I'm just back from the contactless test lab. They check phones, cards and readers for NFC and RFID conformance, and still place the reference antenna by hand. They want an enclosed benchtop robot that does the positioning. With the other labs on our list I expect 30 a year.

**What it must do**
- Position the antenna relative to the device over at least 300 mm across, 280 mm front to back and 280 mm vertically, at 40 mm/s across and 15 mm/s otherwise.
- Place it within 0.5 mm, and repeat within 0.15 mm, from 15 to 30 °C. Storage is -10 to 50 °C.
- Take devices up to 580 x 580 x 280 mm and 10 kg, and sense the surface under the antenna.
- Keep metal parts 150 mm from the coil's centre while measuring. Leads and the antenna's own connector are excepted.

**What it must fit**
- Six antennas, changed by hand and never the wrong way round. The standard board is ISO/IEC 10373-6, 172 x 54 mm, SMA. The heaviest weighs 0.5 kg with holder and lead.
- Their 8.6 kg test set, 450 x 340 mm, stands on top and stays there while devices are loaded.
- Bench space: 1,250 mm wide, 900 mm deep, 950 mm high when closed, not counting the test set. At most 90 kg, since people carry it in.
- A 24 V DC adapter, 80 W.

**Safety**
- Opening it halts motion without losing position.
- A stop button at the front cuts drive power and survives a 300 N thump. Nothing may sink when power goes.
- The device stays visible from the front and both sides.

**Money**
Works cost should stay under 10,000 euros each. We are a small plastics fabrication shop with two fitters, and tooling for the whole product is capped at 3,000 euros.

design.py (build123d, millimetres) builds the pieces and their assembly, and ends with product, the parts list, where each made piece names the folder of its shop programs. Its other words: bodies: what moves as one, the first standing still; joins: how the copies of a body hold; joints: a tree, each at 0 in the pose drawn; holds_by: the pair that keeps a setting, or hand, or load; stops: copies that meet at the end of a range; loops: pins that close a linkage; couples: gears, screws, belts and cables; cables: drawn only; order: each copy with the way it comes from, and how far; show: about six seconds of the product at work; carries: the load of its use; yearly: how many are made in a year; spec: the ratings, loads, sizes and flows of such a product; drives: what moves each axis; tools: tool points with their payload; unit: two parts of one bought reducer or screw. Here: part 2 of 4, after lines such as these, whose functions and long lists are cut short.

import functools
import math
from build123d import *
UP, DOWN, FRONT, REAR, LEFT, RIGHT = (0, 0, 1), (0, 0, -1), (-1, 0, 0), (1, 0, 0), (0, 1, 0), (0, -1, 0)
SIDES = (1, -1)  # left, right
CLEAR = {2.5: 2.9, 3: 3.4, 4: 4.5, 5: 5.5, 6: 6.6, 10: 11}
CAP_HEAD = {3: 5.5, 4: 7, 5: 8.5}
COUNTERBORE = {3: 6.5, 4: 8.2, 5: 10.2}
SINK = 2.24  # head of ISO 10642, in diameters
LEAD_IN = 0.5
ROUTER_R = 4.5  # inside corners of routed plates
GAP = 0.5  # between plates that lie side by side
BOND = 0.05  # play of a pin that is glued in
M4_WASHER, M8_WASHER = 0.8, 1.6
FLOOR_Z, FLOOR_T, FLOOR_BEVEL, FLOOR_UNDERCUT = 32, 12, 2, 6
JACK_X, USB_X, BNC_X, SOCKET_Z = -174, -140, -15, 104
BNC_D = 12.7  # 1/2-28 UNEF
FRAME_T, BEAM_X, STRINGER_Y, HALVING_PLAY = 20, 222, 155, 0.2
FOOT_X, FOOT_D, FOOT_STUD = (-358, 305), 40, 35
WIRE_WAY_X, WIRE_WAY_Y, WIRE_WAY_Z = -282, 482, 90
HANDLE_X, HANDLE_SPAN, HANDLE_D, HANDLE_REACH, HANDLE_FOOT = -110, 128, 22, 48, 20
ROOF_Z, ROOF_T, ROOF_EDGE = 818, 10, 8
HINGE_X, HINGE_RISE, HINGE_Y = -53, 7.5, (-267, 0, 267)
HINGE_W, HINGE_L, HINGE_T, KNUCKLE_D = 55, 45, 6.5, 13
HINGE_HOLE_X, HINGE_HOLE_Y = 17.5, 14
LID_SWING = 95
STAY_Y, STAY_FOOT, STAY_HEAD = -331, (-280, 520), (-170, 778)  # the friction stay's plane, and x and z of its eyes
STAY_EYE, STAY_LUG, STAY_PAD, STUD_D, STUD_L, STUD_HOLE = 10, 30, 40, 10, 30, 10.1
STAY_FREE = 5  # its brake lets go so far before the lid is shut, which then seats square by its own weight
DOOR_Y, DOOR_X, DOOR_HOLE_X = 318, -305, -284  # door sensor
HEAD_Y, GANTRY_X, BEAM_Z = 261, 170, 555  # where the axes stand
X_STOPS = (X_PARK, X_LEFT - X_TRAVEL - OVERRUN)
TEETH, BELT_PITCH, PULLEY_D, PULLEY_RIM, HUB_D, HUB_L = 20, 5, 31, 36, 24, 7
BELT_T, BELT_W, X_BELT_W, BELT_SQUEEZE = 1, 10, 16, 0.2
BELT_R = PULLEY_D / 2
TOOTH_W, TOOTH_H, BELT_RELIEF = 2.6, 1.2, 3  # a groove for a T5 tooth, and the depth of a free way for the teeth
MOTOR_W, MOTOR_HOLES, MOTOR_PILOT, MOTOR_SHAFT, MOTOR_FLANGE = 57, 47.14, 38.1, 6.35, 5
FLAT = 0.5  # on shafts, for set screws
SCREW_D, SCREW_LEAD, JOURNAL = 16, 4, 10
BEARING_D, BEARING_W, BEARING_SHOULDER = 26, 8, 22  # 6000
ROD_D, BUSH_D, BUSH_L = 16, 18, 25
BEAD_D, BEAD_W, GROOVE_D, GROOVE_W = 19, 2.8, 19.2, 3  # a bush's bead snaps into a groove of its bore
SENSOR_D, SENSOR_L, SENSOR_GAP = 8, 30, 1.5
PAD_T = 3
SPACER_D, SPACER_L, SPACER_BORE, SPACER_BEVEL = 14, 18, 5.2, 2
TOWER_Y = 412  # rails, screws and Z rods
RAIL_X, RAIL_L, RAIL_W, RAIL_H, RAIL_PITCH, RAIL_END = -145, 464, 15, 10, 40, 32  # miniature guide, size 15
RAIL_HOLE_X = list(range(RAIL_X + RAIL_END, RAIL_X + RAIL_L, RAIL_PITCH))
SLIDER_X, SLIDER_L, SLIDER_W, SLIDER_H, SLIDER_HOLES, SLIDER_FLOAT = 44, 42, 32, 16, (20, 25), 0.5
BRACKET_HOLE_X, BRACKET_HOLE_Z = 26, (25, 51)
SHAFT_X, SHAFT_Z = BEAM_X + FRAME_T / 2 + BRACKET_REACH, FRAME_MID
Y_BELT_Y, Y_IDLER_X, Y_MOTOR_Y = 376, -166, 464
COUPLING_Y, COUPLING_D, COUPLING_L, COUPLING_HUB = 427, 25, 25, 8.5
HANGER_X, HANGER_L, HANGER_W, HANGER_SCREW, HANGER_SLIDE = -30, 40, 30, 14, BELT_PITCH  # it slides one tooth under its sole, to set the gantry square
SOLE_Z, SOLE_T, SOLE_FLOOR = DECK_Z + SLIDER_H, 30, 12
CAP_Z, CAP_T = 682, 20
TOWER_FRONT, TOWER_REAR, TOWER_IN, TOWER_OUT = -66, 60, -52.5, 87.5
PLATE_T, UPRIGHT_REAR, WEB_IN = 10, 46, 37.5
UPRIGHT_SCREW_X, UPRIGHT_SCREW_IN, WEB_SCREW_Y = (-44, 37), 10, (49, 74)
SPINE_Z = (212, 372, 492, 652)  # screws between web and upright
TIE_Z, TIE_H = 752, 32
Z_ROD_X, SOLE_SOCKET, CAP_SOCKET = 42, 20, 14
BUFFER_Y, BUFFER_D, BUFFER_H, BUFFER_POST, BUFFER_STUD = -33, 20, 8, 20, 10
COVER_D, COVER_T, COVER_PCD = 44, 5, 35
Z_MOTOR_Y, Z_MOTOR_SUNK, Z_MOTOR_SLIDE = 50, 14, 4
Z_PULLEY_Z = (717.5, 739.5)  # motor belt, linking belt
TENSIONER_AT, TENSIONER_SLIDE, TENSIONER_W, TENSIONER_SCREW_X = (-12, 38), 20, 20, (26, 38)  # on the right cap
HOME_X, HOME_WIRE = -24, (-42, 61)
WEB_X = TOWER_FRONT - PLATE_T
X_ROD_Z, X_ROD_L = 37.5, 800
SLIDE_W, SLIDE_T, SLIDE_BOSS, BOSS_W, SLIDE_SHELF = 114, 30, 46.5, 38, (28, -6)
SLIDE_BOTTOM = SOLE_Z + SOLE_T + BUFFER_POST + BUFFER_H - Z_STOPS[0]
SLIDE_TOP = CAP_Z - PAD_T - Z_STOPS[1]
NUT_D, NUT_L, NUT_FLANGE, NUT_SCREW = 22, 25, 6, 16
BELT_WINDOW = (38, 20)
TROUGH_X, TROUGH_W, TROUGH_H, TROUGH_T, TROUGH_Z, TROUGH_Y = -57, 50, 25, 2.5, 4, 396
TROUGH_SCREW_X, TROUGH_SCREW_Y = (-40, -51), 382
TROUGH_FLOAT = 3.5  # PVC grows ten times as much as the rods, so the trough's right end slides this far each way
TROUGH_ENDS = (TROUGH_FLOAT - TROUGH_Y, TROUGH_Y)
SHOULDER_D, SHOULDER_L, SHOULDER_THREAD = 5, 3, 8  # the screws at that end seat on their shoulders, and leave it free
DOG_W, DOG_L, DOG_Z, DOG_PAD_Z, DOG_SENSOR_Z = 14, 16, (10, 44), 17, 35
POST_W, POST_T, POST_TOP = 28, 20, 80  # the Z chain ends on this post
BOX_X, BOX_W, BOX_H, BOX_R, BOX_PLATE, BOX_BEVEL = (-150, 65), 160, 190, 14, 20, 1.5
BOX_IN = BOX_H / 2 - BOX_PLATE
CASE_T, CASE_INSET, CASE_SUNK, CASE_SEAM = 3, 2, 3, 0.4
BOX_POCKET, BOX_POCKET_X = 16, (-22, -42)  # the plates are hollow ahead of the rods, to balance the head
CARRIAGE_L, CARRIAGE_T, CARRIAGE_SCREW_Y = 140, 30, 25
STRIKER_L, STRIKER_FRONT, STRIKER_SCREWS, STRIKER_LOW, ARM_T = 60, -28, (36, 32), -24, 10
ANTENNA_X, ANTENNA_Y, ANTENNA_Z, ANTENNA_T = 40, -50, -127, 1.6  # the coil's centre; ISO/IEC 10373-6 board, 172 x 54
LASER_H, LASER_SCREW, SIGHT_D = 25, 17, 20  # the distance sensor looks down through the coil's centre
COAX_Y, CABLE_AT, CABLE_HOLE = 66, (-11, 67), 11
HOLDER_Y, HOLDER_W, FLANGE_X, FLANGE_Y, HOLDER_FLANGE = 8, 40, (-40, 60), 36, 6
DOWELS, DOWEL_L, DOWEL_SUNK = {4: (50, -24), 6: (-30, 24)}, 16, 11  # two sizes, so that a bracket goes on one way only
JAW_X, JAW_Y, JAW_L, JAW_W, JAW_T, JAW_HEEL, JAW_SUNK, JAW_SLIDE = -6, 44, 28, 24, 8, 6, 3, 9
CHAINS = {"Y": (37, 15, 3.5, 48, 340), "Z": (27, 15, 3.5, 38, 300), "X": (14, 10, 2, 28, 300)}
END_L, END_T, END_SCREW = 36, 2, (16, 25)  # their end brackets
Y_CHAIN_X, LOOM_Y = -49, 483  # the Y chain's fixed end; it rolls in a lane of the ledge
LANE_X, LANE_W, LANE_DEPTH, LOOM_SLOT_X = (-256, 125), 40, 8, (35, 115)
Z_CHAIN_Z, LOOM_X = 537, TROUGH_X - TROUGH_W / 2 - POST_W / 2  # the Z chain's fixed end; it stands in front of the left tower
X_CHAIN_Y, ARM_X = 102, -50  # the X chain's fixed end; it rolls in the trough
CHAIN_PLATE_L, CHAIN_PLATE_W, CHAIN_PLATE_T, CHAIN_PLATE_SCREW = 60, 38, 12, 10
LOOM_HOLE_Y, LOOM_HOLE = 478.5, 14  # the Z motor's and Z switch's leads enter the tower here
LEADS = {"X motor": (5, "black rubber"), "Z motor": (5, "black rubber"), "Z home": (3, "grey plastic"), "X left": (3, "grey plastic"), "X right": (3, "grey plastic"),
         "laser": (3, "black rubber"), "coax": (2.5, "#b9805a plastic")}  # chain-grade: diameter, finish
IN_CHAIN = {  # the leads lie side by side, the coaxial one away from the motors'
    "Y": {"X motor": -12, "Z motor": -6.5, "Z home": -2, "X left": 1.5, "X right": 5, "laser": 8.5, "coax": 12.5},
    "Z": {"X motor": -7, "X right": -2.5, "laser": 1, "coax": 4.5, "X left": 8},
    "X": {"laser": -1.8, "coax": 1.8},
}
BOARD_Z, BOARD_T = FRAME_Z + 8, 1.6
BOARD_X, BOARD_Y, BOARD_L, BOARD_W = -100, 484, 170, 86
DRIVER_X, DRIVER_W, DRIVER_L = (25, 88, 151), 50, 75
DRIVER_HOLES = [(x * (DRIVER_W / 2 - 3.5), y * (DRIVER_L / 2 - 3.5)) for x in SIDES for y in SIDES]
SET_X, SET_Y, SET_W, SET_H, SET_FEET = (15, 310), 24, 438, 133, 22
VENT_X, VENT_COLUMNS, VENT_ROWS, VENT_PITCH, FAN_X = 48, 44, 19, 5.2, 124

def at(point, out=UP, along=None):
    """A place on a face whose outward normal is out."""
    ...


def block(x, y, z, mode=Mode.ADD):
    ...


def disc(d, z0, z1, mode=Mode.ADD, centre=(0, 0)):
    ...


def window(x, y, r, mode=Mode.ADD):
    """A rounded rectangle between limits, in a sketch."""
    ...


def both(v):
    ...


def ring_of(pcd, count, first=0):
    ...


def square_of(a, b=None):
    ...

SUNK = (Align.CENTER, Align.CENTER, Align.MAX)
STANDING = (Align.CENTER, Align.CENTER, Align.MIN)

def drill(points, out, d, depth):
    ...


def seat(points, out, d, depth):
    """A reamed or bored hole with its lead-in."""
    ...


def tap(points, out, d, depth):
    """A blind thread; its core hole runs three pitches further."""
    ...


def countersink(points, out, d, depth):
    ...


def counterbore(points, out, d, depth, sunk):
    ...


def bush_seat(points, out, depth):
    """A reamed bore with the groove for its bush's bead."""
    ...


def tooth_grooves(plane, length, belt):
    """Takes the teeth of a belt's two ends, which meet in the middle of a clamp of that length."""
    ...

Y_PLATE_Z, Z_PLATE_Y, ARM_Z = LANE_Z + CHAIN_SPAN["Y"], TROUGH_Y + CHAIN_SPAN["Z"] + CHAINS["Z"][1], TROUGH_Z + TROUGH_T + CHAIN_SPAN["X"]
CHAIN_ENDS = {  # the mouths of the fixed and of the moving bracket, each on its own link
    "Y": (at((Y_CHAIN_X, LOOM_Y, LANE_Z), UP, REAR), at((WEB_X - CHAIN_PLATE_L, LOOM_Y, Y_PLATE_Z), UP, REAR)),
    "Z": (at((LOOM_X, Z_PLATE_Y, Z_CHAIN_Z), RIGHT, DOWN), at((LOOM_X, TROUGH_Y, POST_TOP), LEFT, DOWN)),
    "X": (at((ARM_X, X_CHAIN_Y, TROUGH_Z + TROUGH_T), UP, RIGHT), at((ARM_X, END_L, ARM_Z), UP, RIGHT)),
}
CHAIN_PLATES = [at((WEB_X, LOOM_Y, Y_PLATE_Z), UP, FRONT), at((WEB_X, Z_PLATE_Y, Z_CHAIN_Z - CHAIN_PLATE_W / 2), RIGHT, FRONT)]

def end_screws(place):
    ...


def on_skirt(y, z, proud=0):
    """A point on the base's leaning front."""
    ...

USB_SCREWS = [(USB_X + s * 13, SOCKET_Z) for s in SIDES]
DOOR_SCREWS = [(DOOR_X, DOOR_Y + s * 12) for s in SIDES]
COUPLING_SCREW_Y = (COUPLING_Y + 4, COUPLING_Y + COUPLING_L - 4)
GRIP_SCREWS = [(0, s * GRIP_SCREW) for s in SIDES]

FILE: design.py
# ---------------------------------------------------------------- gantry; its soles and caps have their origin on their own screw's axis
SLIDER_SCREWS = [(s * SLIDER_X + x, y) for s in SIDES for x, y in square_of(*SLIDER_HOLES)]
HANGER_SCREWS = [(HANGER_X + s * HANGER_SCREW, Y_BELT_Y - TOWER_Y) for s in SIDES]
COVER_SCREWS = ring_of(COVER_PCD, 3, 90)
Z_RODS = [(s * Z_ROD_X, 0) for s in SIDES]


def tower_plate(thickness, screw_z):
    """The outline of a sole or cap, with the threads for upright and web."""
    with BuildPart() as plate:
        with BuildSketch() as plan:
            Polygon((TOWER_FRONT, TOWER_IN), (TOWER_REAR, TOWER_IN), (TOWER_REAR, TOWER_OUT), (TOWER_FRONT, TOWER_OUT), align=None)
            fillet(plan.vertices().group_by(Axis.X)[-1].sort_by(Axis.Y)[-1], TOWER_REAR - UPRIGHT_REAR)
        extrude(amount=thickness)
        tap([(x, TOWER_OUT, screw_z) for x in UPRIGHT_SCREW_X], LEFT, 5, 12)
        tap([(TOWER_FRONT, y, screw_z) for y in WEB_SCREW_Y], FRONT, 5, 12)
    return plate.part


@functools.cache
def make_left_sole():
    with BuildPart() as sole:
        add(tower_plate(SOLE_T, UPRIGHT_SCREW_IN))
        drill([(0, 0, SOLE_T)], UP, BEARING_SHOULDER, SOLE_T)
        drill([(0, 0, 0)], DOWN, 25, SOLE_T - BEARING_W - 4)  # room for the lock nut's socket
        seat([(0, 0, SOLE_T)], UP, BEARING_D, BEARING_W)
        seat([(x, y, SOLE_T) for x, y in Z_RODS], UP, ROD_D, SOLE_SOCKET)
        counterbore([(x, y, SOLE_T) for x, y in SLIDER_SCREWS], UP, 3, SOLE_T, SOLE_T - SOLE_FLOOR)
        for width, floor in ((CLEAR[4], 0), (10, SOLE_FLOOR)):  # slots for the hanger's screws and their washers
            with BuildSketch(Plane.XY.offset(floor)), Locations(*HANGER_SCREWS):
                SlotCenterToCenter(HANGER_SLIDE, width)
            extrude(amount=SOLE_T, mode=Mode.SUBTRACT)
        drill([(HANGER_X, Y_BELT_Y - TOWER_Y + y, SOLE_T) for _, y in GRIP_SCREWS], UP, COUNTERBORE[4], SOLE_T)  # a key reaches the grip's screws
        tap([(x, y, SOLE_T) for x, y in COVER_SCREWS], UP, 3, 9)
        tap([(0, BUFFER_Y, SOLE_T)], UP, 6, 14)
    return sole.part


def make_right_sole():
    with BuildPart() as sole:
        add(mirror(make_left_sole(), Plane.XZ, mode=Mode.PRIVATE))
    return sole.part


@functools.cache
def tower_cap():
    with BuildPart() as cap:
        add(tower_plate(CAP_T, CAP_T - UPRIGHT_SCREW_IN))
        seat([(0, 0, 0)], DOWN, BEARING_D, CAP_T)  # the cap slides down over the screw's upper bearing, a 6000, which floats in this bore
        seat([(x, y, 0) for x, y in Z_RODS], DOWN, ROD_D, CAP_SOCKET)
    return cap.part


def make_left_cap():
    with BuildPart() as cap:
        add(tower_cap())
        with BuildSketch(), Locations((0, Z_MOTOR_Y)):
            RectangleRounded(MOTOR_W + 3, MOTOR_W + Z_MOTOR_SLIDE + 1, ROUTER_R)
        extrude(amount=Z_MOTOR_SUNK, mode=Mode.SUBTRACT)
        with BuildSketch(), Locations((0, Z_MOTOR_Y)):  # NEMA 23 face, slotted to tension the belt
            SlotCenterToCenter(Z_MOTOR_SLIDE, MOTOR_PILOT + 0.3, rotation=90)
            with Locations(*square_of(MOTOR_HOLES)):
                SlotCenterToCenter(Z_MOTOR_SLIDE, CLEAR[4], rotation=90)
        extrude(amount=CAP_T, mode=Mode.SUBTRACT)
        drill([(HOME_X, 0, CAP_T)], UP, SENSOR_D, CAP_T)
        drill([(*HOME_WIRE, CAP_T)], UP, 7, CAP_T)
    return cap.part


def make_right_cap():
    with BuildPart() as cap:
        add(mirror(tower_cap(), Plane.XZ, mode=Mode.PRIVATE))
        tap([(x, TENSIONER_AT[1], CAP_T) for x in TENSIONER_SCREW_X], UP, 4, 14)
    return cap.part


TENSIONER_T = Z_PULLEY_Z[1] - BELT_W / 2 - 3 - SPACER_L - CAP_Z - CAP_T


def make_tensioner():  # carries the linking belt's idler; the origin is under its axle
    near, far = (x - TENSIONER_AT[0] + s * TENSIONER_SLIDE / 2 for x, s in zip(TENSIONER_SCREW_X, (-1, 1)))
    with BuildPart() as slide:
        with BuildSketch():
            window((-TENSIONER_W / 2, far + 7), both(TENSIONER_W / 2), 3)
            with Locations(((near + far) / 2, 0)):
                SlotCenterToCenter(far - near, CLEAR[4], mode=Mode.SUBTRACT)
        extrude(amount=TENSIONER_T)
        drill([(0, 0, TENSIONER_T)], UP, 5, TENSIONER_T)
    return slide.part


TOWER_MID = (SOLE_Z + CAP_Z + CAP_T) / 2
TOWER_SCREW_Z = (SOLE_Z + UPRIGHT_SCREW_IN, CAP_Z + CAP_T - UPRIGHT_SCREW_IN)
UPRIGHT_SCREWS = [(x, z - TOWER_MID) for x in UPRIGHT_SCREW_X for z in TOWER_SCREW_Z]


def make_upright():  # the same either way up, so it serves both sides
    with BuildPart() as upright:
        with BuildSketch(Plane.XZ):
            with Locations(((TOWER_FRONT + UPRIGHT_REAR) / 2, 0)):
                Rectangle(UPRIGHT_REAR - TOWER_FRONT, 2 * (TOWER_MID - SOLE_Z))
                with GridLocations(0, 160, 1, 3):
                    SlotOverall(130, 56, rotation=90, mode=Mode.SUBTRACT)
        extrude(amount=-PLATE_T)
        countersink([(x, PLATE_T, z) for x, z in UPRIGHT_SCREWS], LEFT, 5, PLATE_T)
        tap([(TOWER_FRONT, PLATE_T / 2, z - TOWER_MID) for z in SPINE_Z], FRONT, 4, 12)
    return upright.part


WEB_SCREWS = [(y, z) for y in WEB_SCREW_Y for z in (*TOWER_SCREW_Z, TIE_Z + TIE_H / 2)]
SPINE_SCREWS = [(TOWER_OUT + PLATE_T / 2, z) for z in SPINE_Z]
CHAIN_PLATE_SCREWS = [(0, s * CHAIN_PLATE_SCREW, -CHAIN_PLATE_T / 2) for s in SIDES]
LOOM_Z = Y_PLATE_Z + CHAINS["Y"][1] / 2


def make_web():
    plates = [(p.Y - TOWER_Y, p.Z) for p in ((place * Pos(hole)).position for place in CHAIN_PLATES for hole in CHAIN_PLATE_SCREWS)]
    with BuildPart() as web:
        block(both(PLATE_T / 2), (WEB_IN, TOWER_OUT + PLATE_T), (SOLE_Z, TIE_Z + TIE_H))
        for points, d in ((WEB_SCREWS, CLEAR[5]), (SPINE_SCREWS + plates, CLEAR[4]), ([(LOOM_HOLE_Y - TOWER_Y, LOOM_Z)], LOOM_HOLE)):
            drill([(PLATE_T / 2, y, z) for y, z in points], REAR, d, PLATE_T)
    return web.part


def make_chain_plate():  # stands out from the left web; one carries the Y chain's end along it, the other the Z chain's across it
    ends = (CHAIN_ENDS["Y"][1], CHAIN_ENDS["Z"][0])
    with BuildPart() as plate:
        block((0, CHAIN_PLATE_L), both(CHAIN_PLATE_W / 2), (-CHAIN_PLATE_T, 0))
        drill([p for place, end in zip(CHAIN_PLATES, ends) for p in end_screws(place.inverse() * end)], UP, 3, CHAIN_PLATE_T)
        tap(CHAIN_PLATE_SCREWS, FRONT, 4, 12)
    return plate.part


def make_top_tie():
    with BuildPart() as tie:
        block((0, FRAME_T), both(TOWER_Y + TOWER_OUT), (0, TIE_H))
        drill([(0, s * (TOWER_Y + y), TIE_H / 2) for s in SIDES for y in WEB_SCREW_Y], FRONT, 5, FRAME_T)
    return tie.part


def make_bearing_cover():
    with BuildPart() as cover:
        disc(COVER_D, 0, COVER_T)
        chamfer(cover.edges().group_by(Axis.Z)[-1], LEAD_IN)
        drill([(0, 0, COVER_T)], UP, BEARING_SHOULDER, COVER_T)
        drill([(x, y, COVER_T) for x, y in COVER_SCREWS], UP, CLEAR[3], COVER_T)
    return cover.part


# ---------------------------------------------------------------- beam
SLIDE_BRACKET_SCREWS = [(s * BRACKET_HOLE_X, z - BRACKET_HOLE_Z[0]) for s in SIDES for z in BRACKET_HOLE_Z]
X_ROD_SOCKET = X_ROD_L / 2 - TOWER_Y + SLIDE_BOSS  # the rods stand on their sockets' floors, and so set the beam's length
ROD_SCREW_Y = X_ROD_SOCKET / 2 - SLIDE_BOSS
SLIDE_ENDS = ((SLIDE_TOP, UP), (SLIDE_BOTTOM, DOWN))
Z_ROD_L = CAP_Z + CAP_SOCKET - SOLE_Z - SOLE_T + SOLE_SOCKET


def make_z_slide():  # the beam's end block
    height, face = SLIDE_TOP - SLIDE_BOTTOM, SLIDE_T / 2
    with BuildPart() as slide:
        block(both(SLIDE_W / 2), both(face), (SLIDE_BOTTOM, SLIDE_TOP))
        for z in ((16, SLIDE_TOP), (SLIDE_BOTTOM, -16)):  # bosses for the beam's rods
            block(both(BOSS_W / 2), (-SLIDE_BOSS, -face), z)
        for s in SIDES:  # shelves for the trough
            block((s * SLIDE_SHELF[0], s * SLIDE_W / 2), (-SLIDE_BOSS, -face), (SLIDE_SHELF[1], TROUGH_Z))
        with BuildSketch(Plane.XZ):
            RectangleRounded(BELT_WINDOW[0] + 2, BELT_WINDOW[1] + 4, ROUTER_R)
        extrude(amount=face, both=True, mode=Mode.SUBTRACT)
        for z, out in SLIDE_ENDS:
            bush_seat([(x, y, z) for x, y in Z_RODS], out, height)
        drill([(0, 0, SLIDE_TOP)], UP, SCREW_D + 1.5, height)
        seat([(0, 0, SLIDE_BOTTOM)], DOWN, NUT_D, NUT_L + 1)
        tap([(s * NUT_SCREW, 0, SLIDE_BOTTOM) for s in SIDES], DOWN, 4, 12)
        seat([(0, -SLIDE_BOSS, s * X_ROD_Z) for s in SIDES], RIGHT, ROD_D, X_ROD_SOCKET)
        drill([(BOSS_W / 2, ROD_SCREW_Y, s * X_ROD_Z) for s in SIDES], REAR, 5, BOSS_W / 2)
        drill([(s * x, TROUGH_SCREW_Y - TOWER_Y, TROUGH_Z) for s in SIDES for x in TROUGH_SCREW_X], UP, 4, TROUGH_Z - SLIDE_SHELF[1])
        tap([(x, face, z) for x, z in SLIDE_BRACKET_SCREWS], LEFT, 4, 12)
    return slide.part


TROUGH_SCREWS, SHOULDER_SCREWS = ([(x, s * TROUGH_SCREW_Y) for x in TROUGH_SCREW_X] for s in SIDES)


def make_trough():  # the X chain rolls in it; it is fixed on the left, beside the home switch
    with BuildPart() as trough:
        block(TROUGH_ENDS, both(TROUGH_W / 2), (0, TROUGH_H))
        block(TROUGH_ENDS, both(TROUGH_W / 2 - TROUGH_T), (TROUGH_T, TROUGH_H), Mode.SUBTRACT)
        with BuildSketch(), Locations(*[(y, TROUGH_X - x) for x, y in SHOULDER_SCREWS]):
            SlotCenterToCenter(2 * TROUGH_FLOAT, CLEAR[SHOULDER_D])
        extrude(amount=TROUGH_T, mode=Mode.SUBTRACT)
        drill([(y, TROUGH_X - x, TROUGH_T) for x, y in TROUGH_SCREWS], UP, CLEAR[4], TROUGH_T)
        drill([(p.Y, TROUGH_X - p.X, TROUGH_T) for p in end_screws(CHAIN_ENDS["X"][0])], UP, CLEAR[3], TROUGH_T)
    return trough.part


def make_stop_block():
    with BuildPart() as dog:
        block(both(DOG_W / 2), (0, DOG_L), DOG_Z)
        drill([(0, 0, DOG_SENSOR_Z)], RIGHT, SENSOR_D, DOG_L)
    return dog.part


POST_X = TROUGH_X - TROUGH_W / 2


def make_loom_post():  # stands in front of the trough's left end, and carries the Z chain's end
    with BuildPart() as post:
        block((POST_X - POST_W, POST_X), (-POST_T, 0), (TROUGH_Z, POST_TOP))
        tap([(p.X, 0, p.Z) for p in end_screws(CHAIN_ENDS["Z"][1])], LEFT, 3, 9)
    return post.part

# ---------------------------------------------------------------- head
def make_carriage():
    front, rear, way = -BELT_R, CARRIAGE_T - BELT_R, both(X_BELT_W / 2 + 2)
    with BuildPart() as carriage:
        with BuildSketch(Plane.YZ.offset(front)):
            Rectangle(CARRIAGE_L, 2 * BOX_IN)
            for s in SIDES:
                window((s * STRIKER_L / 2, s * (CARRIAGE_L / 2 - 10)), both(20), 8, Mode.SUBTRACT)
        extrude(amount=CARRIAGE_T)
        tooth_grooves(Plane((front, 0, 0), x_dir=LEFT, z_dir=FRONT), STRIKER_L, X_BELT_W)
        block((rear - BELT_RELIEF, rear), both(CARRIAGE_L), way, Mode.SUBTRACT)  # the teeth of the returning run pass here
        for s in SIDES:
            block((front, front + BELT_RELIEF), (s * STRIKER_L / 2, s * CARRIAGE_L), way, Mode.SUBTRACT)
        tap([(front, y, z) for y, z in square_of(*STRIKER_SCREWS)], FRONT, 4, 14)
        drill([(front, *CABLE_AT)], FRONT, CABLE_HOLE, CARRIAGE_T)
        for s in SIDES:
            bush_seat([(0, s * CARRIAGE_L / 2, t * X_ROD_Z) for t in SIDES], (0, s, 0), CARRIAGE_L)
            tap([(0, t * CARRIAGE_SCREW_Y, s * BOX_IN) for t in SIDES], (0, 0, s), 5, 17)
    return carriage.part


def make_belt_clamp():  # also strikes the X stops, and its arm carries the X chain's end
    with BuildPart() as clamp:
        block((STRIKER_FRONT, -BELT_R), both(STRIKER_L / 2), (STRIKER_LOW, ARM_Z))
        block((ARM_X - 8, STRIKER_FRONT), both(STRIKER_L / 2), (ARM_Z - ARM_T, ARM_Z))
        block((BELT_SQUEEZE - BELT_R - BELT_T, 0), both(STRIKER_L), both(X_BELT_W / 2 + GAP), Mode.SUBTRACT)
        counterbore([(STRIKER_FRONT, y, z) for y, z in square_of(*STRIKER_SCREWS)], FRONT, 4, -BELT_R - STRIKER_FRONT, 4.5)
        drill(end_screws(CHAIN_ENDS["X"][1]), UP, 3, ARM_T)
    return clamp.part


def case_plan(inset, mode=Mode.ADD):
    window((BOX_X[0] + inset, BOX_X[1] - inset), both(BOX_W / 2 - inset), BOX_R - inset, mode)


def head_plate(pocket_x):
    """The bottom plate's shape: z = 0 is its inner face, which is hollow up to pocket_x."""
    with BuildPart() as plate:
        with BuildSketch():
            case_plan(0)
        extrude(amount=-BOX_PLATE)
        chamfer(plate.edges().group_by(Axis.Z)[0], BOX_BEVEL)
        with BuildSketch():  # groove for the covers
            case_plan(CASE_INSET - 0.25)
            case_plan(CASE_INSET + CASE_T + 0.25, Mode.SUBTRACT)
        extrude(amount=-CASE_SUNK, mode=Mode.SUBTRACT)
        with BuildSketch():
            window((BOX_X[0] + 10, pocket_x), both(BOX_W / 2 - 10), 7)
        extrude(amount=-BOX_POCKET, mode=Mode.SUBTRACT)
        countersink([(0, s * CARRIAGE_SCREW_Y, -BOX_PLATE) for s in SIDES], DOWN, 5, BOX_PLATE)
    return plate.part


LASER_SCREWS = [(ANTENNA_X, ANTENNA_Y + s * LASER_SCREW) for s in SIDES]
JAW_SCREWS = [(JAW_X, s * JAW_Y) for s in SIDES]


def make_head_top():
    with BuildPart() as plate:
        add(mirror(head_plate(BOX_POCKET_X[0]), Plane.XY, mode=Mode.PRIVATE))
        tap([(x, y, 0) for x, y in LASER_SCREWS], DOWN, 3, 12)
    return plate.part


def make_head_bottom():
    heel = JAW_Y + JAW_L / 2
    with BuildPart() as plate:
        add(head_plate(BOX_POCKET_X[1]))
        for y, d in ((ANTENNA_Y, SIGHT_D), (COAX_Y, CABLE_HOLE)):
            drill([(ANTENNA_X, y, 0)], UP, d, BOX_PLATE)
        for d, (x, y) in DOWELS.items():
            seat([(x, y, -BOX_PLATE)], DOWN, d + BOND, DOWEL_SUNK + 1)
        with BuildSketch(Plane.XY.offset(-BOX_PLATE)):  # the jaws' heels slide in these grooves, which keep them square
            for s in SIDES:
                window((JAW_X - JAW_W / 2 - 0.15, JAW_X + JAW_W / 2 + 0.15), (s * (heel - JAW_HEEL - 3), s * (heel + JAW_SLIDE + 3)), 3)
        extrude(amount=JAW_SUNK, mode=Mode.SUBTRACT)
        tap([(x, y, -BOX_PLATE) for x, y in JAW_SCREWS], DOWN, 4, 14)
    return plate.part


CASE_NOTCH_Z, CASE_NOTCH_X = 49, 20
CASE_WIDE_X, CASE_WIDE_Z = TROUGH_X - TROUGH_W / 2 - 3, TROUGH_Z - 6


def head_cover(side):
    """side: -1 the front, 1 the rear. The two meet on the beam's middle plane."""
    with BuildPart() as cover:
        with BuildSketch():
            case_plan(CASE_INSET)
            case_plan(CASE_INSET + CASE_T, Mode.SUBTRACT)
        extrude(amount=BOX_IN + CASE_SUNK, both=True)
        block((side * CASE_SEAM / 2, side * BOX_H), both(BOX_W), both(BOX_H), Mode.INTERSECT)
        block(both(CASE_NOTCH_X), both(BOX_W), both(CASE_NOTCH_Z), Mode.SUBTRACT)
        block((CASE_WIDE_X, 0), both(BOX_W), (CASE_WIDE_Z, CASE_NOTCH_Z), Mode.SUBTRACT)
        block((CASE_WIDE_X, 0), (0, BOX_W), (CASE_WIDE_Z, BOX_H), Mode.SUBTRACT)  # the X chain leaves on the left
    return cover.part


def make_front_cover():
    return head_cover(-1)


def make_rear_cover():
    return head_cover(1)


HOLDER_H = -BOX_H / 2 - ANTENNA_Z - ANTENNA_T
ANTENNA_SCREWS = [(ANTENNA_X + x, HOLDER_Y + y) for x, y in square_of(28)]


def make_antenna_bracket():  # one of six, each made to its antenna; its flange reaches forward, so that the thumb screws lie clear of the board
    with BuildPart() as holder:
        with BuildSketch():
            window(FLANGE_X, both(FLANGE_Y), 3)
        extrude(amount=-HOLDER_FLANGE)
        with Locations((ANTENNA_X, HOLDER_Y, 0)):
            Box(HOLDER_W, HOLDER_W, HOLDER_H, align=SUNK)
        for d, (x, y) in DOWELS.items():
            seat([(x, y, 0)], UP, d + 0.1, HOLDER_FLANGE)
        tap([(x, y, -HOLDER_H) for x, y in ANTENNA_SCREWS], DOWN, 2.5, 9)
    return holder.part


def make_clamp_jaw():  # its heel bears in a groove of the head, its toe on the bracket
    with BuildPart() as jaw:
        block(both(JAW_L / 2), both(JAW_W / 2), (-HOLDER_FLANGE - JAW_T, -HOLDER_FLANGE))
        block((JAW_L / 2 - JAW_HEEL, JAW_L / 2), both(JAW_W / 2), (-HOLDER_FLANGE, JAW_SUNK))
        with BuildSketch(), Locations((-JAW_SLIDE / 2, 0)):  # it slides back to free the bracket
            SlotCenterToCenter(JAW_SLIDE, CLEAR[4])
        extrude(amount=-HOLDER_FLANGE - JAW_T, mode=Mode.SUBTRACT)
    return jaw.part


# ---------------------------------------------------------------- standard parts
def hexagon(across, z0, z1, mode=Mode.ADD):
    with BuildSketch(Plane.XY.offset(z0)) as outline:
        RegularPolygon(across / 2, 6, major_radius=False)
    extrude(outline.sketch, amount=z1 - z0, mode=mode)


def turned(*profile, mode=Mode.ADD):
    """A body of revolution about z, through (radius, z) points."""
    with BuildSketch(Plane.XZ) as section:
        Polygon(*profile, align=None)
    revolve(section.sketch, Axis.Z, mode=mode)


@functools.cache
def make_fastener(name):
    """A screw, nut or washer by its standard's name, such as ISO4762 M4x12."""
    kind, size = name.split()
    d, length = (*map(float, size[1:].split("x")), 0)[:2]
    with BuildPart() as piece:
        if kind == "ISO4762":
            disc(CAP_HEAD[d], 0, d)
            hexagon({3: 2.5, 4: 3, 5: 4}[d], 0.45 * d, d, Mode.SUBTRACT)
        elif kind == "ISO7380":
            turned((0, 0), (0.95 * d, 0), (0.95 * d, 0.08 * d), (0.8 * d, 0.3 * d), (0.4 * d, 0.55 * d), (0, 0.55 * d))
            hexagon(0.625 * d, 0.22 * d, d, Mode.SUBTRACT)
        elif kind == "ISO7045":
            head = {3: 5.6, 4: 8}[d]
            turned((0, 0), (head / 2, 0), (head / 2, 0.35 * d), (0.3 * head, 0.78 * d), (0, 0.78 * d))
            for x, y in ((0.5, 0.1), (0.1, 0.5)):
                block(both(x * d), both(y * d), (0.35 * d, d), Mode.SUBTRACT)
        elif kind == "ISO10642":
            turned((0, 0), (SINK * d / 2, 0), (d / 2, (1 - SINK) * d / 2), (0, (1 - SINK) * d / 2))
        elif kind == "ISO10511":
            across, body, height = {4: (7, 3.2, 5), 5: (8, 4.7, 6.2), 8: (13, 6.8, 9.2), 10: (16, 8.4, 11.4)}[d]
            hexagon(across, 0, body)
            disc(0.94 * across, body, height)
            disc(d, 0, height, Mode.SUBTRACT)
        elif kind == "ISO4032":
            across, height = {3: (5.5, 2.4)}[d]
            hexagon(across, 0, height)
            disc(d, 0, height, Mode.SUBTRACT)
        elif kind == "ISO7089":
            bore, outside, height = {4: (4.3, 9, M4_WASHER), 5: (5.3, 10, 1), 8: (8.4, 16, M8_WASHER)}[d]
            disc(outside, 0, height)
            disc(bore, 0, height, Mode.SUBTRACT)
        if length:
            turned((0, 0), (d / 2, 0), (d / 2, 0.12 * d - length), (0.38 * d, -length), (0, -length))
        if kind in ("ISO10642", "ISO4026"):
            hexagon(0.6 * d if kind == "ISO10642" else d / 2, -0.44 * d, 0, Mode.SUBTRACT)
    return piece.part


def sleeve(outside, bore, z0, z1):
    with BuildPart() as piece:
        disc(outside, z0, z1)
        disc(bore, z0, z1, Mode.SUBTRACT)
    return piece.part


def pin(d, length):
    with BuildPart() as piece:
        disc(d, 0, length)
        chamfer(piece.edges().filter_by(GeomType.CIRCLE), min(d / 12, 0.8))
    return piece.part


def make_pad(d):
    with BuildPart() as pad:
        turned((0, 0), (d / 2, 0), (0.42 * d, -PAD_T), (0, -PAD_T))
    return pad.part


def make_bush():  # a slit liner, squeezed to go in; the origin is at its bore's mouth
    middle = -LEAD_IN - BUSH_L / 2
    with BuildPart() as bush:
        disc(BUSH_D, -LEAD_IN - BUSH_L, -LEAD_IN)
        disc(BEAD_D, middle - BEAD_W / 2, middle + BEAD_W / 2)
        disc(ROD_D + 0.05, -2 * BUSH_L, 0, Mode.SUBTRACT)
        block((0, BEAD_D), both(2), (-2 * BUSH_L, 0), Mode.SUBTRACT)
    return bush.part


def make_foot():
    with BuildPart() as foot:
        turned((0, 0), (FOOT_D / 2 - 4, 0), (FOOT_D / 2 - 2, 2), (FOOT_D / 2, FLOOR_Z), (0, FLOOR_Z))
        disc(10, FLOOR_Z, FLOOR_Z + FOOT_STUD)
    return foot.part


def make_buffer():
    with BuildPart() as buffer:
        disc(BUFFER_D, 0, BUFFER_H)
        fillet(buffer.edges().group_by(Axis.Z)[-1], 1)
        disc(6, -BUFFER_STUD, 0)
    return buffer.part


def make_buffer_post():
    with BuildPart() as post:
        hexagon(10, 0, BUFFER_POST)
        disc(6, -BUFFER_STUD, 0)
        drill([(0, 0, BUFFER_POST)], UP, 6, BUFFER_STUD + 3)
    return post.part


def make_shoulder_screw():  # the origin is on the face that its shoulder seats on
    top = SHOULDER_L + 4
    with BuildPart() as screw:
        disc(4, -SHOULDER_THREAD, 0)
        chamfer(screw.edges().group_by(Axis.Z)[0], LEAD_IN)
        disc(SHOULDER_D, 0, SHOULDER_L)
        disc(9, SHOULDER_L, top)
        hexagon(3, top - 2.5, top, Mode.SUBTRACT)
    return screw.part


def make_thumb_screw():
    with BuildPart() as screw:
        disc(16, 0, 8)
        with PolarLocations(8.4, 16):
            Cylinder(1, 8, align=STANDING, mode=Mode.SUBTRACT)
        disc(4, -25, 0)
    return screw.part


# ---------------------------------------------------------------- bought units
MOTOR_PLUG = (-MOTOR_W / 2 - 5, 0, -22)


def make_motor(length):  # NEMA 23; the origin is the middle of its face
    with BuildPart() as case:
        with BuildSketch():
            RectangleRounded(MOTOR_W, MOTOR_W, 4)
        extrude(amount=-length)
        with BuildSketch(Plane.XY.offset(-MOTOR_FLANGE)):
            with Locations(*square_of(MOTOR_W)):
                RectangleRounded(19.5, 19.5, 4.5)
        extrude(amount=-length, mode=Mode.SUBTRACT)
        disc(MOTOR_PILOT, 0, 1.6)
        block((MOTOR_PLUG[0], 0), both(7), (MOTOR_PLUG[2] - 4, MOTOR_PLUG[2] + 4))
        drill([(x, y, 0) for x, y in square_of(MOTOR_HOLES)], UP, 5, MOTOR_FLANGE)
        disc(MOTOR_SHAFT + 0.05, -10, 2, Mode.SUBTRACT)
        disc(34.3, 7.9 - length, -7.9, Mode.SUBTRACT)
    return case.part


def make_rotor(length, shaft):
    with BuildPart() as rotor:
        disc(34, 8 - length, -8)
        disc(MOTOR_SHAFT, -8, shaft)
        block((MOTOR_SHAFT / 2 - FLAT, 5), both(5), (6, shaft), Mode.SUBTRACT)
    return rotor.part


def toothed_wheel(belt, flanges=SIDES):
    half = belt / 2 + 1.5
    with BuildPart() as wheel:
        disc(PULLEY_D, -half, half)
        with PolarLocations(BELT_R, TEETH):
            Box(2.4, 2.4, 2 * half, mode=Mode.SUBTRACT)
        for s in flanges:
            disc(PULLEY_RIM, s * half, s * (half + 1))
    return wheel.part


def hub_z(belt):
    return -belt / 2 - 2.5 - HUB_L / 2


def make_pulley(belt, bore, flanges=SIDES):  # its hub is below, with the set screw along x
    with BuildPart() as pulley:
        add(toothed_wheel(belt, flanges))
        disc(HUB_D, hub_z(belt) - HUB_L / 2, hub_z(belt) + HUB_L / 2)
        disc(bore + 0.02, -30, 30, Mode.SUBTRACT)
        drill([(HUB_D / 2, 0, hub_z(belt))], REAR, 4, HUB_D / 2)
    return pulley.part


def make_idler(belt):
    with BuildPart() as idler:
        add(toothed_wheel(belt))
        disc(10.1, -30, 30, Mode.SUBTRACT)
        disc(16.1, -belt / 2 - 0.05, belt / 2 + 0.05, Mode.SUBTRACT)
    return idler.part


def make_idler_hub(belt):
    with BuildPart() as hub:
        disc(10, *both(belt / 2 + 3))
        disc(16, *both(belt / 2))
        disc(5.1, -30, 30, Mode.SUBTRACT)
    return hub.part


def make_belt(width, *wheels):  # round wheels at these points; its teeth are left out
    with BuildPart() as belt:
        with BuildSketch():
            for d, mode in ((PULLEY_D + 2 * BELT_T, Mode.ADD), (PULLEY_D, Mode.SUBTRACT)):
                if len(wheels) == 2:
                    SlotCenterPoint((Vector(wheels[0]) + Vector(wheels[1])) / 2, wheels[1], d, mode=mode)
                else:
                    add(Face(Wire.make_polygon(wheels).offset_2d(d / 2)), mode=mode)
        extrude(amount=width / 2, both=True)
    return belt.part


def make_coupling():  # its two hubs and their sliding disc are drawn as one body
    with BuildPart() as coupling:
        disc(COUPLING_D, 0, COUPLING_L)
        drill([(0, 0, 0)], DOWN, JOURNAL, COUPLING_HUB)
        drill([(0, 0, COUPLING_L)], UP, MOTOR_SHAFT + 0.02, COUPLING_HUB)
        drill([(COUPLING_D / 2, 0, y - COUPLING_Y) for y in COUPLING_SCREW_Y], REAR, 4, COUPLING_D / 2)
    return coupling.part


def rail_section(play):
    with BuildSketch(Plane.YZ) as section:
        Rectangle(RAIL_W + 2 * play, RAIL_H + play, align=(Align.CENTER, Align.MIN))
        with Locations(*[(s * RAIL_W / 2, 6.5) for s in SIDES]):
            Circle(1.6 - play, mode=Mode.SUBTRACT)
    return section.sketch


def make_rail():
    with BuildPart() as rail:
        extrude(rail_section(0), amount=RAIL_L)
        for d, depth in ((3.5, RAIL_H), (6, 4.5)):
            drill([(x - RAIL_X, 0, RAIL_H) for x in RAIL_HOLE_X], UP, d, depth)
    return rail.part


def make_slider(floats=0):  # a floating one gives sideways
    with BuildPart() as slider:
        block(both(SLIDER_L / 2), both(SLIDER_W / 2), (4, SLIDER_H))
        for y in set(both(floats)):
            extrude(Pos(0, y, 0) * rail_section(0.03), amount=SLIDER_L, both=True, mode=Mode.SUBTRACT)
        drill([(x, y, SLIDER_H) for x, y in square_of(*SLIDER_HOLES)], UP, 3, 5.5)
    return slider.part


SOLE_TOP = SOLE_Z + SOLE_T
TOP_BEARING_Z = CAP_Z + CAP_T - BEARING_W
SCREW_ENDS = (SOLE_TOP - 24, Z_PULLEY_Z[1] + 7.5)


def make_lead_screw():  # its thread is left plain
    with BuildPart() as screw:
        disc(JOURNAL, *SCREW_ENDS)
        chamfer(screw.edges().filter_by(GeomType.CIRCLE), LEAD_IN)
        disc(JOURNAL + 0.008, SOLE_TOP - BEARING_W, TOP_BEARING_Z + BEARING_W)  # k6 for the bearings
        disc(13, SOLE_TOP, TOP_BEARING_Z)
        disc(SCREW_D, SOLE_TOP + 6, TOP_BEARING_Z - 6)
        for z in Z_PULLEY_Z:
            block((JOURNAL / 2 - FLAT, JOURNAL), both(JOURNAL), (z + hub_z(BELT_W) - 3.5, z + hub_z(BELT_W) + 3.5), Mode.SUBTRACT)
    return screw.part


def make_lead_nut():
    with BuildPart() as nut:
        with BuildSketch():
            RectangleRounded(2 * NUT_SCREW + 10, NUT_D + 2, 6)
        extrude(amount=-NUT_FLANGE)
        disc(NUT_D - 0.04, 0, NUT_L)
        disc(SCREW_D + 0.06, -NUT_FLANGE, NUT_L, Mode.SUBTRACT)
        drill([(s * NUT_SCREW, 0, 0) for s in SIDES], UP, CLEAR[4], NUT_FLANGE)
    return nut.part


def make_limit_switch():  # the origin is its sensing face
    with BuildPart() as switch:
        disc(SENSOR_D, 4 - SENSOR_L, 0)
        disc(6, -SENSOR_L, 4 - SENSOR_L)
    return switch.part


def make_laser():  # the origin is between its lenses
    with BuildPart() as laser:
        with BuildSketch():
            RectangleRounded(20, 2 * LASER_SCREW + 10, 2)
        extrude(amount=LASER_H)
        drill([(0, s * 3.5, 0) for s in SIDES], DOWN, 6, 1)
        drill([(0, s * LASER_SCREW, 0) for s in SIDES], DOWN, CLEAR[3], LASER_H)
    return laser.part


ANTENNA_PLUG_Z = ANTENNA_T + 9.5


def make_antenna():  # the origin is under its coil's centre
    with BuildPart() as antenna:
        with BuildSketch():
            window(both(27), (-43, 129), 3)
            Circle(SIGHT_D / 2, mode=Mode.SUBTRACT)
        extrude(amount=ANTENNA_T)
        with BuildSketch(Plane.XY.offset(ANTENNA_T)):
            RectangleRounded(44, 74, 6)
            RectangleRounded(38, 68, 3, mode=Mode.SUBTRACT)
        extrude(amount=0.1)
        disc(6.35, ANTENNA_T, ANTENNA_PLUG_Z, centre=(0, COAX_Y - ANTENNA_Y))  # SMA socket
        countersink([(x - ANTENNA_X, y - ANTENNA_Y, 0) for x, y in ANTENNA_SCREWS], DOWN, 2.5, ANTENNA_T)
    return antenna.part


def make_chain_end(axis):  # the origin is under its mouth; the bar at its tail clamps the leads
    wide, high, wall, *_ = CHAINS[axis]
    with BuildPart() as bracket:
        block((0, END_L), both(wide / 2), (0, END_T))
        for x in ((0, 10), (END_L - 5, END_L)):
            block(x, both(wide / 2), (0, high))
        block((0, 10), both(wide / 2 - wall), (END_T, high - END_T), Mode.SUBTRACT)
        thickest = max(LEADS[name][0] for name in IN_CHAIN[axis]) + 0.2
        block((10, END_L), both(wide / 2 - wall), ((high - thickest) / 2, (high + thickest) / 2), Mode.SUBTRACT)
        countersink([(x, 0, END_T) for x in END_SCREW], UP, 3, END_T)
    return bracket.part


DRIVER_PLUG_Y, DRIVER_PLUG_Z = 30, BOARD_Z + BOARD_T + 12


def make_driver():
    with BuildPart() as driver:
        block(both(DRIVER_W / 2), both(DRIVER_L / 2), (0, BOARD_T))
        for s in SIDES:  # terminals: supply and signals at one end, the motor at the other
            block(both(16), (s * (DRIVER_PLUG_Y - 4), s * (DRIVER_PLUG_Y + 4)), (BOARD_T, BOARD_T + 12))
        block(both(22), both(15), (BOARD_T, 6))
        with Locations((0, 0, 6)), GridLocations(6, 0, 8, 1):
            Box(2, 30, 18, align=STANDING)
        disc(8, BOARD_T, 14, centre=(14, 20.5))
        drill([(x, y, BOARD_T) for x, y in DRIVER_HOLES], UP, 3.2, BOARD_T)
    return driver.part


STOP_DEPTH, LAMP_DEPTH = 36, 24


def make_stop_button():
    with BuildPart() as button:
        turned((0, -STOP_DEPTH), (10, -STOP_DEPTH), (10, -14), (11, -14), (11, 1), (13.5, 1), (13.5, 4), (8, 5), (8, 10), (13, 11), (13, 16), (10, 19), (0, 20))
    return button.part


def make_lamp():
    with BuildPart() as lamp:
        turned((0, -LAMP_DEPTH), (5, -LAMP_DEPTH), (5, -14), (6, -14), (6, 0), (7, 0), (7, 1.5), (5.5, 2), (4, 4), (0, 5))
    return lamp.part


def make_power_button():
    with BuildPart() as button:
        turned((0, -LAMP_DEPTH), (5, -LAMP_DEPTH), (5, -14), (6, -14), (6, 0), (0, 0))
        with BuildSketch():
            RectangleRounded(17, 17, 1.5)
        extrude(amount=2)
        block(both(6.5), both(6.5), (2, 4.5))
    return button.part


def make_panel_nut(d):
    with BuildPart() as nut:
        hexagon(d + 4, -3, 0)
        disc(d, -3, 0, Mode.SUBTRACT)
    return nut.part


def make_jack():
    with BuildPart() as jack:
        turned((0, -13), (3.25, -13), (3.25, -8), (4, -8), (4, 0), (5, 0), (5, 2), (2.8, 2), (2.8, -7), (1, -7), (1, 1), (0, 1))
    return jack.part


def make_bnc():
    with BuildPart() as socket:
        turned((0, -16), (3, -16), (3, -10), (BNC_D / 2, -10), (BNC_D / 2, 0), (8, 0), (8, 2), (4.8, 2), (4.8, 14), (4, 14), (4, 5), (0, 5))
    return socket.part


def make_usb_socket():  # USB type B; it lies behind the panel
    with BuildPart() as socket:
        with BuildSketch():
            SlotOverall(34, 12)
        extrude(amount=-7)
        block(both(8), both(7), (-22, 0))
        block(both(4.2), both(3.9), (-9, 0), Mode.SUBTRACT)
        drill([(x - USB_X, 0, 0) for x, _ in USB_SCREWS], UP, 3, 7)
    return socket.part


def make_door_sensor():
    with BuildPart() as sensor:
        block(both(7), both(17), (0, 12))
        drill([(0, y - DOOR_Y, 12) for _, y in DOOR_SCREWS], UP, CLEAR[3], 12)
    return sensor.part


def make_door_magnet():
    with BuildPart() as magnet:
        block((0, 10), both(17), (0, 12))
    return magnet.part


def make_handle():  # an offset bow; the origin is between its feet
    half, r, z, taper = HANDLE_SPAN / 2, HANDLE_D / 2, 14, 26
    with BuildPart() as handle:
        for s in SIDES:
            disc(HANDLE_FOOT, 0, z + 9, centre=(0, s * half))
        fillet(handle.edges().group_by(Axis.Z)[-1], 4)
        with BuildLine() as path:
            FilletPolyline((-taper, -half, z), (-HANDLE_REACH, -half, z), (-HANDLE_REACH, half, z), (-taper, half, z), radius=r + 5)
        with BuildSketch(Plane(path.line @ 0, z_dir=path.line % 0)):
            Circle(r)
        sweep()
        with Locations(*[at((-taper, s * half, z), REAR) for s in SIDES]):
            Cone(r, 5.5, taper, align=STANDING)
        drill([(0, s * half, 0) for s in SIDES], DOWN, 6, 15)
    return handle.part


def hinge_leaf(side, knuckles):
    """The origin is on the pin. side: 1 the roof's leaf, -1 the lid's."""
    low, high = -HINGE_RISE, HINGE_T - HINGE_RISE
    with BuildPart() as leaf:
        with BuildSketch(Plane.XY.offset(low)):
            window((side * (KNUCKLE_D / 2 + 0.5), side * HINGE_W / 2), both(HINGE_L / 2), 2)
        extrude(amount=HINGE_T)
        for y in knuckles:
            block((0, side * (KNUCKLE_D / 2 + 3)), y, (low, high))
            with Locations(at((0, sum(y) / 2, 0), LEFT)):
                Cylinder(KNUCKLE_D / 2, y[1] - y[0])
        drill([(0, HINGE_L, 0)], LEFT, 5.05 if side < 0 else 5, 2 * HINGE_L)
        countersink([(side * HINGE_HOLE_X, s * HINGE_HOLE_Y, high) for s in SIDES], UP, 5, HINGE_T)
    return leaf.part


def make_roof_leaf():
    return hinge_leaf(1, [(-HINGE_L / 2, -13.6), (-4.4, 4.4), (13.6, HINGE_L / 2)])


def make_lid_leaf():
    return hinge_leaf(-1, [(-13.5, -4.5), (4.5, 13.5)])


def stay_length(angle):
    """From eye to eye, with the lid open by angle."""
    pivot = Vector(HINGE_X, ROOF_Z + HINGE_RISE)
    return (pivot + (Vector(STAY_HEAD) - pivot).rotate(Axis.Z, -angle) - Vector(STAY_FOOT)).length


STAY_L, STAY_STROKE = stay_length(0), stay_length(LID_SWING) - stay_length(0)
STAY_MOUTH, STAY_GUIDE, EYE_W, EYE_BORE = STAY_L - 26, 15, STAY_EYE - 0.4, 12
STAY_PISTON, STAY_RELIEF = STAY_MOUTH - STAY_GUIDE - STAY_STROKE, 12.4  # the piston's top with the lid shut, and the bore in which its brake runs free


def stay_eye(z):
    with Locations(at((0, 0, z), LEFT)):
        Cylinder(9, EYE_W)
        Cylinder(EYE_BORE / 2, EYE_W, mode=Mode.SUBTRACT)


def make_stay_tube():  # along z, from its eye
    with BuildPart() as tube:
        turned((0, 7), (4, 7), (4, 26), (8, 30), (8, STAY_MOUTH), (4.05, STAY_MOUTH), (4.05, STAY_MOUTH - STAY_GUIDE), (6.05, STAY_MOUTH - STAY_GUIDE), (6.05, 34), (0, 34))
        disc(STAY_RELIEF, STAY_PISTON - STAY_GUIDE, STAY_PISTON + STAY_FREE, Mode.SUBTRACT)
        stay_eye(0)
    return tube.part


def make_stay_rod():
    with BuildPart() as rod:
        turned((0, STAY_PISTON - STAY_GUIDE), (6, STAY_PISTON - STAY_GUIDE), (6, STAY_PISTON), (4, STAY_PISTON), (4, STAY_L - 6.5), (0, STAY_L - 6.5))
        stay_eye(STAY_L)
    return rod.part


def make_stay_stud():  # ISO 7379; the origin is under its head
    with BuildPart() as stud:
        turned((0, -STUD_L - 13), (4, -STUD_L - 13), (4, -STUD_L), (STUD_D / 2, -STUD_L), (STUD_D / 2, 0), (8, 0), (8, 7), (0, 7))
        hexagon(5, 2.8, 7, Mode.SUBTRACT)
    return stud.part


# The test set: its origin is on the roof, under its middle in y
SET_TOP, SET_MID = SET_FEET + SET_H, SET_FEET + SET_H / 2
GRILLE_X, GRILLE_Z = (SET_X[0] + 8, SET_X[1] - 12), (SET_FEET + 13, SET_TOP - 14)


def make_test_set():
    half = SET_W / 2
    with BuildPart() as case:
        with BuildSketch(Plane.YZ.offset(SET_X[0])):
            window(both(half), (SET_FEET, SET_TOP), 5)
        extrude(amount=SET_X[1] - SET_X[0])
        for x in GRILLE_X:  # seams of the front and rear frames
            with BuildSketch(Plane.YZ.offset(x - 0.4)):
                window(both(half + 1), (SET_FEET - 1, SET_TOP + 1), 5)
                window(both(half - 0.8), (SET_FEET + 0.8, SET_TOP - 0.8), 4.2, Mode.SUBTRACT)
            extrude(amount=0.8, mode=Mode.SUBTRACT)
        for s in SIDES:
            block(GRILLE_X, (s * (half - 2.5), s * half), GRILLE_Z, Mode.SUBTRACT)
            block((GRILLE_X[0] + 16, GRILLE_X[1] - 16), (s * (half - 14), s * half), (GRILLE_Z[0] + 9, GRILLE_Z[1] - 9), Mode.SUBTRACT)
            with BuildSketch(Plane.XZ.offset(-s * (half - 1))) as grip:  # handles
                Polygon((15, SET_FEET), (15, SET_TOP), (8, SET_TOP), (-30, SET_TOP - 20), (-30, SET_FEET + 15), (8, SET_FEET), align=None)
                Polygon((6, SET_FEET + 12), (6, SET_TOP - 13), (-17, SET_TOP - 25), (-17, SET_FEET + 22), align=None, mode=Mode.SUBTRACT)
                fillet([v for v in grip.vertices() if v.X < 7], 3)
            extrude(amount=6, both=True)
            with BuildSketch(Plane.XZ.offset(-s * (half - 22))):  # feet, the front ones with a folded leg
                with Locations((48, SET_FEET), (271, SET_FEET)):
                    Circle(SET_FEET)
                window((48, 116), (SET_FEET - 13, SET_FEET + 6), 5)
            extrude(amount=12, both=True)
        with Locations(*[at((SET_X[0], y, SET_MID - 6), FRONT) for y in (-30, 40)]):  # BNC sockets
            Cylinder(5, 16, align=STANDING)
        with Locations(*[at((SET_X[0], y, SET_MID - 21), FRONT) for y in (-118, -133)]):  # lamps
            Cylinder(2, 1.5, align=STANDING)
        block((SET_X[0] - 5, SET_X[0]), (-156, -146), (SET_MID - 26, SET_MID - 16))  # its power key
    return case.part


def make_grille():
    rise = VENT_PITCH * math.cos(math.pi / 6)
    vents = [(VENT_X + VENT_PITCH * (i + j % 2 / 2), SET_MID + rise * (j - (VENT_ROWS - 1) / 2)) for j in range(VENT_ROWS) for i in range(VENT_COLUMNS - j % 2)]
    with BuildPart() as grille:
        outline = Wire.make_polygon([(GRILLE_X[i] + 0.4 - 0.8 * i, GRILLE_Z[j] + 0.4 - 0.8 * j) for i, j in ((0, 0), (1, 0), (1, 1), (0, 1))])
        holes = [Wire.make_polygon([(x + u, z + v) for u, v in ring_of(3.9, 6, 30)]) for x, z in vents]
        extrude(Face(outline, holes), amount=1.5, dir=UP)
    return grille.part


def make_grille_screw():
    with BuildPart() as head:
        turned((0, 0), (2.8, 0), (2.2, 0.8), (0, 1))
        hexagon(2, 0.3, 1, Mode.SUBTRACT)
    return head.part


# ---------------------------------------------------------------- cables
# Sockets on the controller board, from its middle: reference, x, y
SOCKETS = {
    "supply": ("J1", -74, 16), "power": ("J2", -68, -33), "stop": ("J3", -56, -33), "door": ("J4", -46, -33),
    "ready": ("J5", -36, -33), "move": ("J6", -26, -33), "home": ("J7", -16, -33), "Y front": ("J8", 13, -33), "Y rear": ("J9", 26, -33),
    "X left": ("J10", 13, 33), "X right": ("J11", 26, 33), "Z home": ("J12", 39, 33), "laser": ("J13", 54, 33),
    "X driver": ("J14", 60, -28), "Z driver": ("J15", 60, -14), "Y driver": ("J16", 60, 0),
}
MODULE_USB = (-21, 8)  # the microcontroller module's USB socket

def run(body, radius, *corners):
    """Points of a cable that is fast to one body: straights, with a bend of that radius at each corner."""
    p = [Vector(c) for c in corners]
    ways = [(b - a).normalized() for a, b in zip(p, p[1:])]
    marks = [(p[0], ways[0])]
    for corner, before, after in zip(p[1:], ways, ways[1:]):
        back = radius * math.tan(math.radians(before.get_angle(after)) / 2)
        marks += [(corner - before * back, before), (corner + after * back, after)]
    marks.append((p[-1], ways[-1]))
    kept = [m for m, ahead in zip(marks, marks[1:]) if (ahead[0] - m[0]).length > 1] + marks[-1:]
    return [[body, [round(v, 2) for v in point], [round(v, 3) for v in way]] for point, way in kept]


def cable(d, finish, *runs):
    return {"d": d, "finish": finish, "through": [mark for r in runs for mark in r]}


def socket(name, z=BOARD_Z + BOARD_T + 7):
    return BOARD_X + SOCKETS[name][1], BOARD_Y + SOCKETS[name][2], z


def on_gantry(x, y, z):
    return GANTRY_X + x, y, z


def on_beam(x, y, z):
    return GANTRY_X + x, y, BEAM_Z + z


def on_head(x, y, z):
    return GANTRY_X + x, HEAD_Y + y, BEAM_Z + z


def on_stay(eye, y=0):
    return eye[0], STAY_Y + y, eye[1]


STAY_WAY = (Vector(on_stay(STAY_HEAD)) - Vector(on_stay(STAY_FOOT))).normalized()


def front_lead(name, start, k):
    """From the base's front, through the frame's wire ways, to the controller."""
    u, v = ring_of(10, 6)[k]
    x, z = WIRE_WAY_X + u, WIRE_WAY_Z + v
    plug = socket(name)
    return cable(4, "grey plastic", run("frame", 12, *start, (x, start[-1][1], z), (x, WIRE_WAY_Y - u, z), (plug[0], WIRE_WAY_Y - u, z), socket(name, z), plug))


def behind_skirt(y, z, depth):
    return [tuple(on_skirt(y, z, -depth - more)) for more in (0, 12)]


def y_limit_lead(name, *start):
    x, y, _ = socket(name)
    low, clear = SHAFT_Z - 24, TOWER_Y + 16
    return cable(3, "grey plastic", run("frame", 10, *start, (x, start[-1][1], low), (x, clear, low), (x, clear, low + 22), (x, y, low + 22), socket(name)))


def driver_lead(name, x, z):
    end = (x, BOARD_Y - DRIVER_PLUG_Y)
    return cable(5, "grey plastic", run("frame", 16, socket(name), socket(name, z), (*end, z), (*end, DRIVER_PLUG_Z)))


def motor_terminal(k, z=DRIVER_PLUG_Z):
    return DRIVER_X[k], BOARD_Y + DRIVER_PLUG_Y, z


CARRIERS = {"frame": (0, 0, 0), "gantry": on_gantry(0, 0, 0), "beam": on_beam(0, 0, 0), "head": on_head(0, 0, 0)}
CHAIN_LINKS = {"Y": ("frame", "gantry"), "Z": ("gantry", "beam"), "X": ("beam", "head")}


def in_chain(axis, offset):
    """Four points of a line along a chain: its fixed mouth, both ends of its bend, and its moving mouth."""
    _, high, _, radius, length = CHAINS[axis]
    across, way = Vector(LEFT if axis == "Y" else REAR) * offset, -CHAIN_ENDS[axis][0].x_axis.direction
    fixed, moving = ((end * Pos(0, 0, high / 2)).position + Vector(CARRIERS[body]) + across for end, body in zip(CHAIN_ENDS[axis], CHAIN_LINKS[axis]))
    straight, ahead = (length - math.pi * radius) / 2, (moving - fixed).dot(way) / 2
    return [tuple(p) for p in (fixed, fixed + way * (straight + ahead), moving + way * (straight - ahead), moving)]


def chain(axis):  # its links are drawn as round strands side by side
    wide, high, *_ = CHAINS[axis]
    count, (fixed, moving) = math.ceil(wide / high), CHAIN_LINKS[axis]
    lines = [in_chain(axis, (wide - high) * (k / (count - 1) - 0.5)) for k in range(count)]
    return [cable(high, "black plastic", run(fixed, 0, *p[:2]), run(moving, 0, *p[2:])) for p in lines]


def lead(name, start, *legs):
    """From start in the base, up through the ledge, and through as many chains as it has legs. A leg leads on from a chain's moving end."""
    d, finish = LEADS[name]
    lines = [in_chain(axis, IN_CHAIN[axis][name]) for axis in "YZX"[:len(legs)]]
    _, y, z = lines[0][0]
    runs = [run("frame", 3.1 * d, *start, (LOOM_RISER_X, y, LOOM_LOW_Z), (LOOM_RISER_X, y, z), lines[0][1])]
    for body, line, leg, onward in zip(("gantry", "beam", "head"), lines, legs, [[line[1]] for line in lines[1:]] + [[]]):
        runs.append(run(body, 3.1 * d, line[2], *[Vector(CARRIERS[body]) + Vector(p) for p in leg], *onward))
    return cable(d, finish, *runs)


LOOM_RISER_X, LOOM_LOW_Z = LOOM_SLOT_X[1] - 18, 110
Z_CHAIN_Y = (Z_PLATE_Y - CHAINS["Z"][1] / 2, TROUGH_Y + CHAINS["Z"][1] / 2)  # its rising and its falling run
DOG_X = TROUGH_X + TROUGH_W / 2 + DOG_W / 2
DOG_Y = [stop + s * (STRIKER_L / 2 + PAD_T) for stop, s in zip(X_STOPS, SIDES)]
DOG_TAIL = SENSOR_L - PAD_T + SENSOR_GAP
Y_SENSOR_TAIL = SOLE_Z - SENSOR_GAP - SENSOR_L
Z_MOTOR_FACE, X_MOTOR_FACE = CAP_Z + Z_MOTOR_SUNK, -BRACKET_HOLE_Z[0]
TROUGH_LEAD_Z, ARM_LEAD_Z = (z + CHAINS["X"][1] / 2 for z in (TROUGH_Z + TROUGH_T, ARM_Z))


def from_board(name):
    x, y, _ = socket(name)
    return socket(name), (x, y, LOOM_LOW_Z), (20, LOOM_Y + IN_CHAIN["Y"][name], LOOM_LOW_Z)


def into_tower(name):
    y = LOOM_Y + IN_CHAIN["Y"][name]
    return (-48, y, LOOM_Z), (-48, y, 600)


def up_tower(name):
    y = LOOM_Y + IN_CHAIN["Y"][name]
    return (WEB_X - 8, y, LOOM_Z), (WEB_X - 8, y, 300), (LOOM_X + IN_CHAIN["Z"][name], Z_CHAIN_Y[0], 460)


def off_post(name, z):
    return LOOM_X + IN_CHAIN["Z"][name], Z_CHAIN_Y[1], z


def into_trough(name, z, lane):
    return off_post(name, z), (lane, Z_CHAIN_Y[1], z), (lane, TROUGH_Y - 40, TROUGH_LEAD_Z)
